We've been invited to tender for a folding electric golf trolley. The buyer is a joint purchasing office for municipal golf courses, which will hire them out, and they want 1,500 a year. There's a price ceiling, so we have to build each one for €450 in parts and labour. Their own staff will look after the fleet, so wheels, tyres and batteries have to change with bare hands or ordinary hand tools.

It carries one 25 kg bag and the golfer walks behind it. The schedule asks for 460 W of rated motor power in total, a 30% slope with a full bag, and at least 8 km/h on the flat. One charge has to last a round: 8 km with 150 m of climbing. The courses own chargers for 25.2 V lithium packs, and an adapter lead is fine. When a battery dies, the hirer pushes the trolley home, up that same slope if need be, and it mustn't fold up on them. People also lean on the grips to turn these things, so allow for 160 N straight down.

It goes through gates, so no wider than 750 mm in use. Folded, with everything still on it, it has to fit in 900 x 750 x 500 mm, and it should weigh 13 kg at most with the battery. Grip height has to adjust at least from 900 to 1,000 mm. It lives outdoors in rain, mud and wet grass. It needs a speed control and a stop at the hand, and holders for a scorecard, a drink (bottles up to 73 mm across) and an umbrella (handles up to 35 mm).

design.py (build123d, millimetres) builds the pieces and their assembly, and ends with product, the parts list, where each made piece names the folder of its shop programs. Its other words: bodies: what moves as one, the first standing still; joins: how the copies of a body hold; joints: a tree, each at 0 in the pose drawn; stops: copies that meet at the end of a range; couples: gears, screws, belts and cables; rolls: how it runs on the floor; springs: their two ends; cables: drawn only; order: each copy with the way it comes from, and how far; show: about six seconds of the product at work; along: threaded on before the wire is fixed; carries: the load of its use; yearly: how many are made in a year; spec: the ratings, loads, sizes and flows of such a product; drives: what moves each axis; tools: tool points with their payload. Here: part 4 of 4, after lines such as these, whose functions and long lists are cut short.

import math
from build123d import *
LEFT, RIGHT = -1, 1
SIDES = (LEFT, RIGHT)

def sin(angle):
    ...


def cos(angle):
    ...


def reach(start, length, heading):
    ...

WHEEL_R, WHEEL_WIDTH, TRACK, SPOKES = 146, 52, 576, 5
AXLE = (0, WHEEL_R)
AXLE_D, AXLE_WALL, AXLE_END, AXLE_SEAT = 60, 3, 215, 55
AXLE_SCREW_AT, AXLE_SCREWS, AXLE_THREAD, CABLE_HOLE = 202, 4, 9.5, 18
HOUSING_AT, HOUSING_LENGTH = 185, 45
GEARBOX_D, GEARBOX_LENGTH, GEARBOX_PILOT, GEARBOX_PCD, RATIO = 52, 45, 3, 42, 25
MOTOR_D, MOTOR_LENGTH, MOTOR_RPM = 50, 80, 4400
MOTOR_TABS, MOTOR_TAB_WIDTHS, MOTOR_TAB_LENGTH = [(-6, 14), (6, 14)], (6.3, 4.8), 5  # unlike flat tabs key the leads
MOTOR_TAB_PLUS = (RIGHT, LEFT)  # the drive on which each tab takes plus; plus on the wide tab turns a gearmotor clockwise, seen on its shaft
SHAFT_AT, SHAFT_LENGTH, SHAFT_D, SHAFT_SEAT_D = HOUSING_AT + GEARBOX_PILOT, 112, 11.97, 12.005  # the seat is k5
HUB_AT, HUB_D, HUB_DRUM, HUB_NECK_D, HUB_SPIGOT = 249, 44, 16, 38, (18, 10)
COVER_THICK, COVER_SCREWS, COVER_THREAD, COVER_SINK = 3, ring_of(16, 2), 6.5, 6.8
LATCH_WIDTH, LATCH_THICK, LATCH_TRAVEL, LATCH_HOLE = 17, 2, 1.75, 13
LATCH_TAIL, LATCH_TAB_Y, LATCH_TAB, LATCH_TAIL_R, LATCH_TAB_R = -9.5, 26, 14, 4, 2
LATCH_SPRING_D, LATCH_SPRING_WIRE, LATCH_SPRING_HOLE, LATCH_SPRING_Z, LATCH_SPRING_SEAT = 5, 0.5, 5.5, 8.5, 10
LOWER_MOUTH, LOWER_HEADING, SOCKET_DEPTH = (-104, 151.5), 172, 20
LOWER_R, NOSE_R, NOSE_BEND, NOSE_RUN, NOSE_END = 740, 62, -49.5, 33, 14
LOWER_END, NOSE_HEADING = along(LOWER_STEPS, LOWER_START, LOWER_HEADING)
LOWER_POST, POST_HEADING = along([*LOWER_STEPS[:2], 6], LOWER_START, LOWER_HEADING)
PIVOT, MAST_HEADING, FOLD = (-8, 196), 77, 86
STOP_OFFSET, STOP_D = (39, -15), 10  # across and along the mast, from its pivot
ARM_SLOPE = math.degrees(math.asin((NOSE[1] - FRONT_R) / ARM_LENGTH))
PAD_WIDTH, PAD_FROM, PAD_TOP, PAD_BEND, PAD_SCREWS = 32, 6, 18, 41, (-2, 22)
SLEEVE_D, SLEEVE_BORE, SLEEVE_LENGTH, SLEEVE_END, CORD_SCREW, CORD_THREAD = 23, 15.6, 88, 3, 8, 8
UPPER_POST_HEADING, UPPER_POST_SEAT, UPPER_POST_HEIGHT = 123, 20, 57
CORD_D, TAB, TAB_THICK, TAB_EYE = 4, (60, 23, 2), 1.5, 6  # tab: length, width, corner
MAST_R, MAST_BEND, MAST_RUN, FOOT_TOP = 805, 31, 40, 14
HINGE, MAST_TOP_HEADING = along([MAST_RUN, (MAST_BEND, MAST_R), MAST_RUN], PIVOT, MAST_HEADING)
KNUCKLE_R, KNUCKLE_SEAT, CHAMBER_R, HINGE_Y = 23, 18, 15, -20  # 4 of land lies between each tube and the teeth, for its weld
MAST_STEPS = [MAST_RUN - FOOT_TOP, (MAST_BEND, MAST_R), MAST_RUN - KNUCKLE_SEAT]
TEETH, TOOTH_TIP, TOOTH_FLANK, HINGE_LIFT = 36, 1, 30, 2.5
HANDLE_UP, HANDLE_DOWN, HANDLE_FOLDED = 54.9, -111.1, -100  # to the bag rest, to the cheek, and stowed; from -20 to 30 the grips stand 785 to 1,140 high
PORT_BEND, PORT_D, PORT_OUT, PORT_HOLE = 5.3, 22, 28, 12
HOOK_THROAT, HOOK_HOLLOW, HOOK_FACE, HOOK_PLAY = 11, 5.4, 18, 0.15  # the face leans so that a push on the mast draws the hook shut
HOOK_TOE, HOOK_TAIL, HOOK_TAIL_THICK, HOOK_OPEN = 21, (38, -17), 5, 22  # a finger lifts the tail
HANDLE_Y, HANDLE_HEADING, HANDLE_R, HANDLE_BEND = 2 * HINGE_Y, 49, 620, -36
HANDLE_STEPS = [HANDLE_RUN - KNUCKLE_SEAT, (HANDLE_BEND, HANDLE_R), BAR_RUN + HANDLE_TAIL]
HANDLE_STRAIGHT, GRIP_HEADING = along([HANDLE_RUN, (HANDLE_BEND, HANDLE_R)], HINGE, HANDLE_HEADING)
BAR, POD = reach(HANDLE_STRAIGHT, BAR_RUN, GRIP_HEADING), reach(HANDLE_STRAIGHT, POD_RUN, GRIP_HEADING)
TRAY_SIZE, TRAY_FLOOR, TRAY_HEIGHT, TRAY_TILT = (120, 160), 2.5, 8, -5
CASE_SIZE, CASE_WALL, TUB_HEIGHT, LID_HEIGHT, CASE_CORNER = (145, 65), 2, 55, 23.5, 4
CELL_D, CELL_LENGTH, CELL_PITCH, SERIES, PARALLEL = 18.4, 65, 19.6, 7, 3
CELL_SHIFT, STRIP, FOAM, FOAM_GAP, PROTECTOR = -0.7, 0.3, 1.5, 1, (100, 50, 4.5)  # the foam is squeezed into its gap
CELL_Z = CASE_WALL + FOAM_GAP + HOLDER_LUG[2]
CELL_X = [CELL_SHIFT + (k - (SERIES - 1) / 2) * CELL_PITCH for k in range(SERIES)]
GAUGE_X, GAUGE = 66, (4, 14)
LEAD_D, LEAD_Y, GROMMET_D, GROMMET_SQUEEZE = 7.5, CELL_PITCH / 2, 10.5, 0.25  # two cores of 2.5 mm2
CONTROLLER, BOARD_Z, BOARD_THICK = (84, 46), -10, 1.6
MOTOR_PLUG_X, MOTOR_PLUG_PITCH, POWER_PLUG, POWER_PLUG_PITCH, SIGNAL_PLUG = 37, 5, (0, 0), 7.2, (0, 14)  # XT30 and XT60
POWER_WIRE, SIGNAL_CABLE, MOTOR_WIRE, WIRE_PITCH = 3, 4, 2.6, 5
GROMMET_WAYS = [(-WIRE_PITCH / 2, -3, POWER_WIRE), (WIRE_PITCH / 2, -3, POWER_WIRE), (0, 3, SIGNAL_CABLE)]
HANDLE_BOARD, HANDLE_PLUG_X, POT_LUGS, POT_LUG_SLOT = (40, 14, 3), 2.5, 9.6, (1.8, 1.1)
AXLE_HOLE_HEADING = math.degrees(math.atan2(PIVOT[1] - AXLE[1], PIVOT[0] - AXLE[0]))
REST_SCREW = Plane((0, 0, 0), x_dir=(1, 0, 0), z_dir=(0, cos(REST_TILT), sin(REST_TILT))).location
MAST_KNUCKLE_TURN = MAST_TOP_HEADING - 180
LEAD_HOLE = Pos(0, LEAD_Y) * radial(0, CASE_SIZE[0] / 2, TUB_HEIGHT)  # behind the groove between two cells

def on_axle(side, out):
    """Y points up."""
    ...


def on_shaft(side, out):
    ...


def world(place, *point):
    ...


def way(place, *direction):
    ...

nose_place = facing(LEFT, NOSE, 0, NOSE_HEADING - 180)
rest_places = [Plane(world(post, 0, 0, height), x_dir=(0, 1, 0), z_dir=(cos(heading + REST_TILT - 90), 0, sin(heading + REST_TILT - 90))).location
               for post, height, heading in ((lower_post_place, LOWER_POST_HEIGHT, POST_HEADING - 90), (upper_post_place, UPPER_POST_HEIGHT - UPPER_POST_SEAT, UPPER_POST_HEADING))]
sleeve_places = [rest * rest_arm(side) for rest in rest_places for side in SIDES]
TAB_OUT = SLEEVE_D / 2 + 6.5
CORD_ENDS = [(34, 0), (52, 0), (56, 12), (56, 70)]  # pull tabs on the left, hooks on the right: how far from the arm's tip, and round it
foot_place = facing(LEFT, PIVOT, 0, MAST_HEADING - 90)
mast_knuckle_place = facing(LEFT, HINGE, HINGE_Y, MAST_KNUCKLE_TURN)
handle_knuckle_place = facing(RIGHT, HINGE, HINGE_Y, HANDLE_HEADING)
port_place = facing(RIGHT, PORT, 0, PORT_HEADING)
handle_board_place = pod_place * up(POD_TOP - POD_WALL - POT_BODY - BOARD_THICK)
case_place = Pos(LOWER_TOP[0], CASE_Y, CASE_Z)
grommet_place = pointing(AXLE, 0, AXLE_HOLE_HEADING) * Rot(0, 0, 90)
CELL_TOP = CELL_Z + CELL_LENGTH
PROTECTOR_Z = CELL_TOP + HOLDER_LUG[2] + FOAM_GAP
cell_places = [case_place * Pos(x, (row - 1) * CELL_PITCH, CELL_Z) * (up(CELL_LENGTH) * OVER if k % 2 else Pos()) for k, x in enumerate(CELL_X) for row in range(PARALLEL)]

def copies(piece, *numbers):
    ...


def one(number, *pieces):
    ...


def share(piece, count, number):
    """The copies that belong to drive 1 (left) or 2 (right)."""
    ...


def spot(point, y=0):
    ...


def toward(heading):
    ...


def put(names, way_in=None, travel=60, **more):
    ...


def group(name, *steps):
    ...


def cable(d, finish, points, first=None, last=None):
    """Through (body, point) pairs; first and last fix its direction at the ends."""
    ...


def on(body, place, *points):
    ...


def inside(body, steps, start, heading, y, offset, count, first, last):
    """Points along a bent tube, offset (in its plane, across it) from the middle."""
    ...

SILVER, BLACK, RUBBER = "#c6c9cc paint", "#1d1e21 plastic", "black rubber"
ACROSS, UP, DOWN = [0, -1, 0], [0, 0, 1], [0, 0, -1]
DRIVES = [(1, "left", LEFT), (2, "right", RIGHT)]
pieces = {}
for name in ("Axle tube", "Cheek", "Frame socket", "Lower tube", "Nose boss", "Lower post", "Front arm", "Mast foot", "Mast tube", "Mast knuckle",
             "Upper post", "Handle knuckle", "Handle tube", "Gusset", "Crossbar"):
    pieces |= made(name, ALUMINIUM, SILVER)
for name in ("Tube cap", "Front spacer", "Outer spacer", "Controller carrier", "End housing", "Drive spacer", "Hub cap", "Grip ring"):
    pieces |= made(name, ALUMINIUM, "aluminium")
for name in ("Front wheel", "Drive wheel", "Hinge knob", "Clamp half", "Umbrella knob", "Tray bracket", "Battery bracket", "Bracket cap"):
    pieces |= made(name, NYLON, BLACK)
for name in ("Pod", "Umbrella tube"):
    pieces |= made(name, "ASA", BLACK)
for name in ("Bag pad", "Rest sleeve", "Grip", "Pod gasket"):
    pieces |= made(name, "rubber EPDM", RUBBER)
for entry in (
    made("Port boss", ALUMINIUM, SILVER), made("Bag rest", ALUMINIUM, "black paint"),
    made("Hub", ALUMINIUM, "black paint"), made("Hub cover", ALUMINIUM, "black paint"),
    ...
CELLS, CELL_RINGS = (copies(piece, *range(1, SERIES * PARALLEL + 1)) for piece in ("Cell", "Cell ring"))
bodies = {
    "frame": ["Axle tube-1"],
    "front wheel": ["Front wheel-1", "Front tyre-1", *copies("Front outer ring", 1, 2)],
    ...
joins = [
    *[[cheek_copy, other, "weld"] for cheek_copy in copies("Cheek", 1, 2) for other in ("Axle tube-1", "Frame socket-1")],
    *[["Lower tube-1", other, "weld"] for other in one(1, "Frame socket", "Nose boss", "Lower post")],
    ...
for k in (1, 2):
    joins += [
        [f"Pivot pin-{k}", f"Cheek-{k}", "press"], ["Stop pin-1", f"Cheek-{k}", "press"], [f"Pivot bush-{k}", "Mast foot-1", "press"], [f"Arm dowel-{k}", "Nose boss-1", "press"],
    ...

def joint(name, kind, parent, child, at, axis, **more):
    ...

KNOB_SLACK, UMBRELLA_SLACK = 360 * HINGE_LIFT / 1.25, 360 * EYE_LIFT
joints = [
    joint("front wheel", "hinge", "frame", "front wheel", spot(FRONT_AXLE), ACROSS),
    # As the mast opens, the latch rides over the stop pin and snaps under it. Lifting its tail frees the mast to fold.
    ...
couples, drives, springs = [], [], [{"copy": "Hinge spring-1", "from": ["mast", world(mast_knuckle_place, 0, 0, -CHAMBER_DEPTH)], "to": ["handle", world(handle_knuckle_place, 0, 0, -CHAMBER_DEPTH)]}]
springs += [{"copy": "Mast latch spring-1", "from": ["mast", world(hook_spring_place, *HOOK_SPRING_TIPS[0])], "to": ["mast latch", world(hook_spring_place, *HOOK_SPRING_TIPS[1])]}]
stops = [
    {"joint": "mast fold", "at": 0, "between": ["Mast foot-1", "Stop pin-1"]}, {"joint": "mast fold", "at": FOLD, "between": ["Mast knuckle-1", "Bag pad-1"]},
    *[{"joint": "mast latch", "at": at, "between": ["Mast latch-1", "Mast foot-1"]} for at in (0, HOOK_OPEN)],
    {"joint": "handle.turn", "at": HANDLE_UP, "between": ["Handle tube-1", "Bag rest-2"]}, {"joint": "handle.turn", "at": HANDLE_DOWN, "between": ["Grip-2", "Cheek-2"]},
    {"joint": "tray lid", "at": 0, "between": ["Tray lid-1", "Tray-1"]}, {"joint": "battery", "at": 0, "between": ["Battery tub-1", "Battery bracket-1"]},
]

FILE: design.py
for k, name, side in DRIVES:
    hub_place, out = on_shaft(side, HUB_AT), [0, side, 0]
    bodies[f"{name} rotor"] = [f"Motor rotor-{k}"]
    bodies[f"{name} shaft"] = [*one(k, "Drive shaft", "Gearbox carrier", "Drive spacer", "Seal sleeve", "Drive collar", "Cross pin"), *share("Inner ring", 2, k)]
    bodies[f"{name} wheel"] = [*one(k, "Hub", "Hub cover", "Latch spring", "Drive wheel", "Wheel washer", "Tread", "Hub cap", "Cap ring", "Hub plug"), *share("Hub bush", 2, k), *share("Cover screw", 2, k), *share("Drive pin", 4, k), *share("Wheel screw", SPOKES, k)]
    bodies[f"{name} latch"] = [f"Hub latch-{k}"]
    joints += [
        joint(f"{name} drive", "hinge", "frame", f"{name} shaft", spot(AXLE, side * SHAFT_AT), ACROSS),
        joint(f"{name} rotor", "hinge", "frame", f"{name} rotor", spot(AXLE, side * (HOUSING_AT - GEARBOX_LENGTH)), ACROSS),
        joint(f"{name} freewheel", "slide", f"{name} shaft", f"{name} wheel", spot(AXLE, side * HUB_AT), out, range=[0, SHAFT_AT + SHAFT_LENGTH - HUB_AT + COVER_THICK], comes_out=True,
              after={f"{name} latch": LATCH_TRAVEL}, holds_by=[f"Hub latch-{k}", f"Drive shaft-{k}"]),
        joint(f"{name} latch", "slide", f"{name} wheel", f"{name} latch", world(hub_place, 0, LATCH_TAB_Y, 1), way(hub_place, 0, -1, 0), range=[0, LATCH_TRAVEL]),
    ]
    stops += [{"joint": f"{name} latch", "at": 0, "between": [f"Hub latch-{k}", f"Drive shaft-{k}"]}, {"joint": f"{name} latch", "at": LATCH_TRAVEL, "between": [f"Hub latch-{k}", f"Hub-{k}"]}]
    springs += [{"copy": f"Latch spring-{k}", "from": [f"{name} wheel", world(hub_place, 0, LATCH_SPRING_SEAT, LATCH_SPRING_Z)], "to": [f"{name} latch", world(hub_place, 0, LATCH_TAB_Y, LATCH_SPRING_Z)]}]
    couples += [{"follows": f"{name} rotor", "drive": f"{name} drive", "ratio": RATIO, "between": [f"Motor rotor-{k}", f"Gearbox carrier-{k}"], "unit": True}]
    # 230 W at 4400 rpm is 0.5 N m; through 25:1 at 80% that is 10 N m at 176 rpm, or 9.7 km/h, and 14 N m at the limit of 15 A.
    # 37 kg on a 30% slope ask 9.6 N m of each drive, and 11 while speeding up at 0.5 m/s2. The brake is electrical.
    drives += [{"joint": f"{name} drive", "by": [f"Motor stator-{k}", f"Motor rotor-{k}"], "rated": 10, "peak": 14, "speed": MOTOR_RPM / RATIO * 6, "brake": False}]

# Supply rails
#   25.2 V, 22 A (30 A peak): 7S3P cells > fused protection board > lead and 35 A keyed plug > socket on the mast > XT60 J1 > 30 A blade fuse F1; 2.5 mm2 all the way
#   motor bus, the same current: F1 > cut-off switch Q1 to Q3 > both half bridges; braking current returns to the battery whether it is open or shut
#   12 V, 30 mA: F1 > R19, which damps the surge of plugging in > regulator U4 > gate drivers U1, U2
#   5 V, 20 mA: regulator U5 > controller U3, stop latch U6 and, by the signal cable, the handle board
# Loads and inputs
#   left motor, 11 A (15 A peak): driver U1 > half bridge Q10, Q11 > XT30 J2 > two 1.5 mm2 wires; right motor: U2 > Q20, Q21 > J3
#   pin 2 of J2 and J3 is the bus and takes the red wire; the motors face opposite ways, so it goes to the wide tab on the right and to the narrow tab on the left
#   both sides of a bridge switch in turn, so the same PWM drives and brakes, and its shunt limits the current to 15 A either way
#   a full pack takes no braking current: above 30 V on the bus, U3 brakes by shorting the motors through Q11 and Q21
#   speed dial, stop button and its LED: handle board J1 > five-core signal cable > J4 > U3
#   stop: the button's closed contact feeds latch U6; a press or a broken core clears it, which opens Q1 to Q3 until U3 arms it anew
#   speed, and distance for send-ahead: each motor's back-EMF, which U3 works out from its PWM, the bus voltage and its shunt
# Both boards have a conformal coat.
# Each lead ends in a keyed plug on its board; the plugs and the boards' parts are not drawn as solids
BOARD_TOP = AXLE[1] + BOARD_Z + BOARD_THICK
MAST_START, HANDLE_START = reach(PIVOT, FOOT_TOP, MAST_HEADING), reach(HINGE, KNUCKLE_SEAT, HANDLE_HEADING)
cables = [cable(LEAD_D, RUBBER, [*on("battery", case_place * LEAD_HOLE, (0, 0, -CASE_WALL), (0, 0, 22)),
                                 ("frame", (-102, 72, 188)), ("frame", (-60, 90, 232)), *on("mast", port_place, (-24, -30, PORT_OUT + 76), (0, 0, PORT_OUT + 46), (0, 0, PORT_OUT + 30))], (1, 0, 0), (0, -1, 0))]
through_grommet = [on("frame", grommet_place, (x, y, AXLE_D / 2 - 5), (x, y, AXLE_D / 2 + 2)) for x, y, _ in GROMMET_WAYS]
for side, colour, through in zip(SIDES, ("red plastic", BLACK), through_grommet):
    y, pin = side * WIRE_PITCH / 2, side * POWER_PLUG_PITCH / 2
    cables += [cable(POWER_WIRE, colour, [*[("frame", (-POWER_PLUG[1], pin, BOARD_TOP + rise)) for rise in (0, 18)], *through, *on("mast", foot_place, (3, 4, -y), (3, 40, -y)),
                                   *on("mast", port_place, (-50, 2.5 * side, -6), (-16, 2.5 * side, -5.5), (-3.5, 2.5 * side, -1), (0, 2.5 * side, 8), (0, 2.5 * side, PORT_OUT - 8))], UP, (0, 1, 0))]
    motor_place = on_axle(side, HOUSING_AT - GEARBOX_LENGTH - MOTOR_LENGTH - MOTOR_TAB_LENGTH)
    for (x, z), radius, eighths, plus_side in zip(MOTOR_TABS, (22.5, 19), (16, 14) if side == RIGHT else (15, 15), MOTOR_TAB_PLUS):  # two spare turns let a drive be plugged in outside the axle
        plus = side == plus_side
        pin, heading = (-side if plus else side) * MOTOR_PLUG_PITCH / 2, math.degrees(math.atan2(z, x))
        coil = [(*reach((0, 0), radius, heading - 45 * k), -3.5 - 0.5 * k) for k in range(eighths, 1, -1)]
        cables += [cable(MOTOR_WIRE, "red plastic" if plus else BLACK, [("frame", (pin, side * MOTOR_PLUG_X, BOARD_TOP + rise)) for rise in (0, 14)] + on("frame", motor_place, *coil, (x, z, 0)), UP)]
chamber = [(-72, 19, 0), (-64, 13.5, -2.5), (-45, 10.8, -9), (-12, 10.5, HINGE_Y)]  # heading, radius, y: round the spring
cables += [cable(SIGNAL_CABLE, RUBBER, [
    ("frame", (-SIGNAL_PLUG[1], 0, BOARD_TOP)), ("frame", (-11, 0, BOARD_TOP + 18)), *through_grommet[2], *on("mast", foot_place, (-3, 4, 0), (-3.5, 38, 0)),
    *inside("mast", MAST_STEPS, MAST_START, MAST_HEADING, 0, (5, -1), 9, 55, 25),
    *[("mast", spot(reach(HINGE, radius, heading), y)) for heading, radius, y in chamber],
    *[("handle", spot(reach(HINGE, radius, HANDLE_HEADING + MAST_KNUCKLE_TURN - heading), HANDLE_Y - y)) for heading, radius, y in chamber[-2::-1]],
    *inside("handle", HANDLE_STEPS, HANDLE_START, HANDLE_HEADING, HANDLE_Y, (0, -3), 8, 30, 125),
    *on("handle", handle_board_place, (HANDLE_PLUG_X - 13, 0, -12.5), (HANDLE_PLUG_X, 0, 0))], UP, (0, 1, 0))]
# Inside the battery the wires rise in the grooves between the cells, and through the notches in the holders.
NOTCH_X, NOTCH_Y = CELL_X[-1] + CELL_PITCH / 2, PARALLEL * CELL_PITCH / 2
WIRE_Z, PROTECTOR_ENDS = PROTECTOR_Z + 1.7, [CELL_SHIFT + side * PROTECTOR[0] / 2 for side in SIDES]
for side, colour in ((LEFT, "red plastic"), (RIGHT, BLACK)):  # the lead's cores
    y = LEAD_Y + side * POWER_WIRE / 2
    cables += [cable(POWER_WIRE, colour, on("battery", case_place, (CASE_SIZE[0] / 2, y, TUB_HEIGHT), (NOTCH_X - 0.4, y, TUB_HEIGHT + 6), (NOTCH_X - 0.6, y, CELL_TOP - 1),
                                            (NOTCH_X - 6, y + 1.5, WIRE_Z), (PROTECTOR_ENDS[1], y + 3, WIRE_Z)), (-1, 0, 0.3), (-1, 0, 0))]
cables += [  # the pack's poles
    cable(POWER_WIRE, "red plastic", on("battery", case_place, (CELL_X[0] - 8, -LEAD_Y, CELL_TOP + STRIP), (CELL_X[0] - 1, -LEAD_Y, WIRE_Z), (PROTECTOR_ENDS[0], -LEAD_Y, WIRE_Z)), last=(1, 0, 0)),
    cable(POWER_WIRE, BLACK, on("battery", case_place, *[(NOTCH_X - 1, -LEAD_Y, z) for z in (CELL_Z, TUB_HEIGHT, CELL_TOP - 2)], (NOTCH_X - 7, -LEAD_Y - 1.5, WIRE_Z), (PROTECTOR_ENDS[1], -LEAD_Y - 3, WIRE_Z)), UP, (-1, 0, 0)),
]
for k, x in enumerate(CELL_X[:-1]):  # balancing leads
    rise = [CELL_TOP + STRIP] if k % 2 else [CELL_Z, TUB_HEIGHT, CELL_TOP]
    cables += [cable(1, "white plastic", on("battery", case_place, *[(x + CELL_PITCH / 2, y, z) for y, z in (*[(NOTCH_Y - 1, z) for z in rise], (PROTECTOR[1] / 2, PROTECTOR_Z + 2.5))]), UP, (0, -1, 0))]
for side, colour in ((LEFT, "red plastic"), (RIGHT, BLACK)):  # charge gauge
    cables += [cable(1, colour, on("battery", case_place, (PROTECTOR_ENDS[1], side * 3, PROTECTOR_Z + 2.5), (GAUGE_X - 3, side * 3, TUB_HEIGHT + LID_HEIGHT - CASE_WALL - 1)), (1, 0, 0))]
# Elastic bag cords, stowed along each arm and wound round its root. In use, a hook takes the other cord behind its tab.
for k, (place, (back, turn)) in enumerate(zip(sleeve_places, CORD_ENDS)):
    wound = SLEEVE_D / 2 + CORD_D / 2 + 0.3
    path = [(0, wound + 1, CORD_SCREW), (turn / 2, TAB_OUT, 24), *[(turn, TAB_OUT, back + past) for past in (-3, 0, 3)], (turn, TAB_OUT, 63), (turn + 18, wound + 2, 70), (turn + 60, wound, 76)]
    path += [(turn + 120 + 60 * step, wound, 80 + 0.8 * step) for step in range(12)]
    cables += [cable(CORD_D, "black fabric", on("frame" if k < 2 else "mast", place, *[(*reach((0, 0), radius, heading), -back) for heading, radius, back in path]))]


def drive_steps(k, side):
    out, inward, shaft = [0, side, 0], [0, -side, 0], on_shaft(side, 0)
    first, second = ([f"Inner ring-{n}", f"Outer ring-{n}"] for n in (2 * k - 1, 2 * k))
    return [
        group(f"shaft {k}", put(f"Drive shaft-{k}"), put(first, out, 120), put(f"Drive spacer-{k}", out, 120), put(second, out, 120)),
        group(f"drive {k}", put(f"End housing-{k}"), put(f"@shaft {k}", inward, 130), put(f"Lip seal-{k}", out, 90), put(f"Seal sleeve-{k}", out, 90), put(f"O-ring-{k}", inward, 60),
              put(one(k, "Gearbox case", "Gearbox carrier", "Motor stator", "Motor rotor"), inward, 30), put(share("Sealing ring", 4, k), out, 15), put(share("Gearbox screw", 4, k), out, 60),
              put(f"Drive collar-{k}", out, 80), put(f"Cross pin-{k}", way(shaft, 1, 0, 0), 35)),
        put(f"@drive {k}", out, 170),
        *[put(name, way(on_axle(side, 0), cos(n * 360 / AXLE_SCREWS), sin(n * 360 / AXLE_SCREWS), 0), 20) for n, name in enumerate(share("Axle screw", AXLE_SCREWS, k))],
    ]


def wheel_steps(k, side):
    out, inward, radially = [0, side, 0], [0, -side, 0], way(on_shaft(side, 0), 0, 1, 0)
    return [put(f"Hub-{k}"), put(f"Hub bush-{2 * k - 1}", inward, 30), put(f"Hub bush-{2 * k}", out, 30), put(share("Drive pin", 4, k), inward, 20), put(f"Latch spring-{k}", radially, 25), put(f"Hub latch-{k}", inward, 25),
            put(f"Hub cover-{k}", inward, 20), put(share("Cover screw", 2, k), inward, 20), put(f"Drive wheel-{k}", out, 60), put(f"Wheel washer-{k}", out, 30), put(share("Wheel screw", SPOKES, k), out, 45),
            group(f"cap {k}", put(f"Hub cap-{k}"), put(f"Cap ring-{k}", inward, 15), put(f"Hub plug-{k}", out, 15)), put(f"@cap {k}", out, 20), put(f"Tread-{k}", out, 60)]

def into_wheel(name, k, side):
    """A drive shaft slides into its wheel while a thumb holds the latch down."""
    return put(name, [0, -side, 0], 80, aside={f"Hub latch-{k}": way(on_shaft(side, 0), 0, -LATCH_TRAVEL, 0)})


def through_chamber(name, place):
    return put(name, path=[way(place, -11, 0, 0), way(place, 0, 0, 35)])


def rest_steps(k):
    place = rest_places[k - 1]
    post = way(place * REST_SCREW, 0, 0, 1)
    steps = [put(f"Bag rest-{k}", post, 30), put(f"Rest screw-{k}", post, 35)]
    for n in (2 * k - 1, 2 * k):
        steps += [put(f"Rest sleeve-{n}", way(sleeve_places[n - 1], 0, 0, 1), 100), put(f"Cord screw-{n}", way(sleeve_places[n - 1], 1, 0, 0), 15)]
    return [*steps, put(f"Pull tab-{k}", in_place="threaded"), put(f"Cord hook-{k}", in_place="threaded")]


TO_LEFT, TO_RIGHT = [0, -1, 0], [0, 1, 0]
chassis = [
    put("Axle tube-1"), put("Cheek-1", TO_LEFT, 220), put("Cheek-2", TO_RIGHT, 220), put("Frame socket-1", toward(LOWER_HEADING), 70), put("Lower tube-1", toward(LOWER_HEADING), 30),
    put("Nose boss-1", TO_LEFT, 30), put("Lower post-1", toward(POST_HEADING - 90), 30), put("Cheek screw-1", TO_LEFT, 25), put("Cheek screw-2", TO_RIGHT, 25),
    put("Stop pin-1", TO_LEFT, 60), put("Tube cap-1", toward(NOSE_HEADING), 20),
    group("controller", put("Controller carrier-1"), put("Thermal pad-1", UP, 20), put(copies("Board spacer", 1, 2, 3, 4), UP, 20), put("Controller board-1", UP, 20), put(copies("Board screw", 1, 2, 3, 4), UP, 20)),
    # The harness is led down through the axle's hole and out of its end, plugged in there, and drawn back as the controller slides in.
    put("@controller", TO_LEFT, 270), put(copies("Carrier ring", 1, 2), DOWN, 10), put(copies("Carrier screw", 1, 2), DOWN, 20), put("Axle grommet-1", toward(AXLE_HOLE_HEADING), 10),
    *drive_steps(1, LEFT), *drive_steps(2, RIGHT),
    group("mast", put("Mast foot-1"), put("Mast tube-1", toward(MAST_HEADING), 35), put("Port boss-1", TO_RIGHT, 30), put("Mast knuckle-1", toward(MAST_TOP_HEADING), 30),
          put("Gusset-2", toward(MAST_KNUCKLE_TURN - 60), 30), put("Upper post-1", toward(UPPER_POST_HEADING), 20), put("Foot grommet-1", toward(MAST_HEADING + 180), 35), put("Pivot bush-1", TO_LEFT, 15), put("Pivot bush-2", TO_RIGHT, 15), through_chamber("Hinge grommet-1", mast_knuckle_place), put("Port grommet-1", TO_RIGHT, 25), put("Power socket-1", TO_RIGHT, 20),
          put("Mast latch-1", way(foot_place, 1, 0, 0), 40), put("Mast latch spring-1", way(foot_place, cos(HOOK_FACE), sin(HOOK_FACE), 0), 30), put("Mast latch pin-1", TO_LEFT, 40)),
    # The mast comes down behind the stop pin and slides forward, so that the hook passes under it.
    put("@mast", path=[way(foot_place, *reach((0, 0), STOP_D, HOOK_FACE), 0), way(foot_place, 0, 60, 0)]), put("Pivot pin-1", TO_LEFT, 25), put("Pivot pin-2", TO_RIGHT, 25),
    group("controls", put("Pod-1"), put(one(1, "Potentiometer", "Pot shaft"), TO_LEFT, 30), put("Pot seal-1", TO_RIGHT, 20), put("Pot nut-1", TO_RIGHT, 20), put("Stop button-1", TO_RIGHT, 20), put("Button nut-1", TO_LEFT, 20),
          put("Handle board-1", TO_LEFT, 20), put("Dial-1", TO_RIGHT, 20)),
    group("handle", put("Handle tube-1"), put("Handle knuckle-1", toward(HANDLE_HEADING + 180), 30), put("Gusset-1", toward(HANDLE_HEADING - 60), 30), put("Crossbar-1", TO_LEFT, 200),
          through_chamber("Hinge grommet-2", handle_knuckle_place), put("Tube cap-2", toward(GRIP_HEADING), 20), put("Pod gasket-1", TO_RIGHT, 20), put("@controls", TO_RIGHT, 30), put(copies("Pod screw", 1, 2), TO_RIGHT, 20),
          *[step for k, _, side in DRIVES for step in (put(f"Grip-{k}", [0, side, 0], 140), put(f"Grip ring-{k}", [0, side, 0], 20), put(f"Ring screw-{k}", toward(0), 15), put(f"Bar plug-{k}", [0, side, 0], 20))]),
    put("Hinge spring-1", TO_LEFT, 60), put("@handle", TO_LEFT, 60), put("Hinge bolt-1", TO_LEFT, 110), put("Hinge washer-1", TO_RIGHT, 25),
    # The knob comes from its mould with the bush in it
    group("knob", put("Knob insert-1"), put("Hinge knob-1", TO_RIGHT, 25)), put("@knob", TO_RIGHT, 25),
    put("Bag pad-1", toward(NOSE_HEADING - 80), 30), put(copies("Pad screw", 1, 2), toward(NOSE_HEADING - 90), 15), *rest_steps(1), *rest_steps(2),
    put(copies("Arm dowel", 1, 2), TO_LEFT, 15), put("Front arm-1", TO_LEFT, 20), put("Arm screw-1", TO_LEFT, 35), put("Ball washer-1", TO_RIGHT, 15), put("Stub axle-1", TO_RIGHT, 45),
    *[put(f"Tracking screw-{k}", toward(ARM_SLOPE + side * 90), 15) for k, _, side in DRIVES], put("Seat washer-1", TO_LEFT, 25), put("Ball washer-2", TO_LEFT, 25), put("Cap nut-1", TO_LEFT, 20),
    group("front wheel", put("Front wheel-1"), put(one(1, "Front inner ring", "Front outer ring"), TO_LEFT, 20), put("Front spacer-1", TO_RIGHT, 40),
          put(one(2, "Front inner ring", "Front outer ring"), TO_RIGHT, 20), put("Front tyre-1", TO_RIGHT, 45)),
    put("@front wheel", TO_RIGHT, 60), put("Outer spacer-1", TO_RIGHT, 20), put("Cap nut-2", TO_RIGHT, 20),
    group("bracket", put("Battery bracket-1"), put(copies("Bracket insert", 1, 2), TO_LEFT, 15), put("Battery bumper-1", TO_RIGHT, 10)),
    put("@bracket", TO_RIGHT, 30), put("Bracket cap-1", TO_LEFT, 30), put(copies("Bracket screw", 1, 2), TO_LEFT, 20),
    *[group(name, put(name), put(ring, way(place, 0, 0, 1), 10)) for name, ring, place in zip(CELLS, CELL_RINGS, cell_places)],
    group("cells", put("Cell holder-1"), *[put(f"@{name}", UP, 20) for name in CELLS], put("Cell holder-2", UP, 20),
          put([*copies("Link strip", *range(2, SERIES, 2)), "End strip-1"], UP, 20), put([*copies("Link strip", *range(1, SERIES, 2)), "End strip-2"], DOWN, 20)),
    group("lid", put("Battery lid-1"), put("Charge gauge-1", DOWN, 30)),
    group("battery", put("Battery tub-1"), put("Cell pad-1", UP, 70), put("@cells", UP, 70), put("Cell pad-2", UP, 20), put("Protection board-1", UP, 20), put("Cell pad-3", UP, 20), put("Grommet-1", UP, 30), put("@lid", UP, 40)),
    put("@battery", UP, 60), put(one(1, "Power plug", "Plug ring"), TO_RIGHT, 20),
    *[step for k, bolt, side in ((1, "Umbrella bolt-1", LEFT), (2, "Tray bolt-1", RIGHT)) for step in (group(f"clamp {k}", put(f"Clamp half-{k}"), put(bolt, [0, -side, 0], 110)), put(f"@clamp {k}", [0, side, 0], 30))],
    put("Clamp screw-1", TO_LEFT, 25), put("Clamp nut-2", TO_RIGHT, 15), put("Clamp screw-2", TO_RIGHT, 25), put("Clamp nut-1", TO_LEFT, 15),
    put("Umbrella tube-1", TO_LEFT, 70), put("Accessory insert-1", TO_LEFT, 20), put("Thumb screw-1", TO_LEFT, 45), put("Accessory washer-1", TO_LEFT, 20),
    group("umbrella knob", put("Umbrella knob-1"), put("Accessory insert-2", TO_RIGHT, 20)), put("@umbrella knob", TO_LEFT, 20), put("Cup-1", path=[[0, 0, 22], [0, -15, 0]]),
    group("tray", put("Tray bracket-1"), put("Tray-1", toward(90 + TRAY_TILT), 30), put(copies("Tray screw", 1, 2), toward(90 + TRAY_TILT), 20), put(copies("Tray nut", 1, 2), toward(TRAY_TILT - 90), 10),
          put("Tray lid-1", toward(90 + TRAY_TILT), 20), put("Lid pin-1", TO_LEFT, 25), put("Lid pin-2", TO_RIGHT, 25)),
    put("@tray", TO_RIGHT, 30), put("Accessory washer-2", TO_RIGHT, 20), put("Tray knob-1", TO_RIGHT, 20),
]
order = [group("chassis", *chassis), group("on left wheel", *wheel_steps(1, LEFT), into_wheel("@chassis", 1, LEFT)), *wheel_steps(2, RIGHT), into_wheel("@on left wheel", 2, RIGHT)]

product = {
    "name": "Folding electric golf trolley",
    "yearly": 1500,
    "pieces": pieces, "bodies": bodies, "joins": joins, "joints": joints, "stops": stops, "couples": couples, "drives": drives, "springs": springs, "cables": cables, "order": order,
    "rolls": {"along": [-1, 0, 0], "wheels": [["left drive", "Tread-1"], ["right drive", "Tread-2"], ["front wheel", "Front tyre-1"]]},
    "tools": [{"on": "Bag pad-1", "at": world(nose_place, NOSE_RUN, PAD_TOP, 0), "payload_kg": 25}],
    # A 25 kg bag leans at 56 degrees: its foot stands on the pad, and its top lies in the upper rest.
    "carries": [{"on": ["Bag pad-1"], "newtons": 210, "way": toward(252)}, {"on": ["Bag rest-2"], "newtons": 80, "way": toward(-34)}],
    "show": [
        {"move": {"speed dial": 180}, "seconds": 0.5}, {"move": {"roll": 900}, "seconds": 2}, {"move": {"speed dial": 0, "hinge knob": KNOB_SLACK}, "seconds": 0.5},
        {"move": {"handle.slide": HINGE_LIFT}, "seconds": 0.2}, {"move": {"handle.turn": HANDLE_FOLDED, "cup": 70}, "seconds": 1.3},
        {"move": {"mast latch": HOOK_OPEN}, "seconds": 0.3}, {"move": {"mast fold": FOLD, "cup": -HANDLE_FOLDED - FOLD}, "seconds": 1.5},
    ],
    # 130 N on the grips pushes the loaded trolley up a 30% slope by hand; the mast's latch bears it.
    "spec": {"grams": 11800, "size": [1143, 660, None], "volts": 25.2, "watts": 460,
             "loads": [{"on": "Crossbar-1", "newtons": 160, "way": DOWN, "at": spot(BAR, HANDLE_Y)}, {"on": "Crossbar-1", "newtons": 130, "way": toward(180), "at": spot(BAR, HANDLE_Y)},
                       {"on": "Cup-1", "newtons": 8, "way": DOWN}]},
}
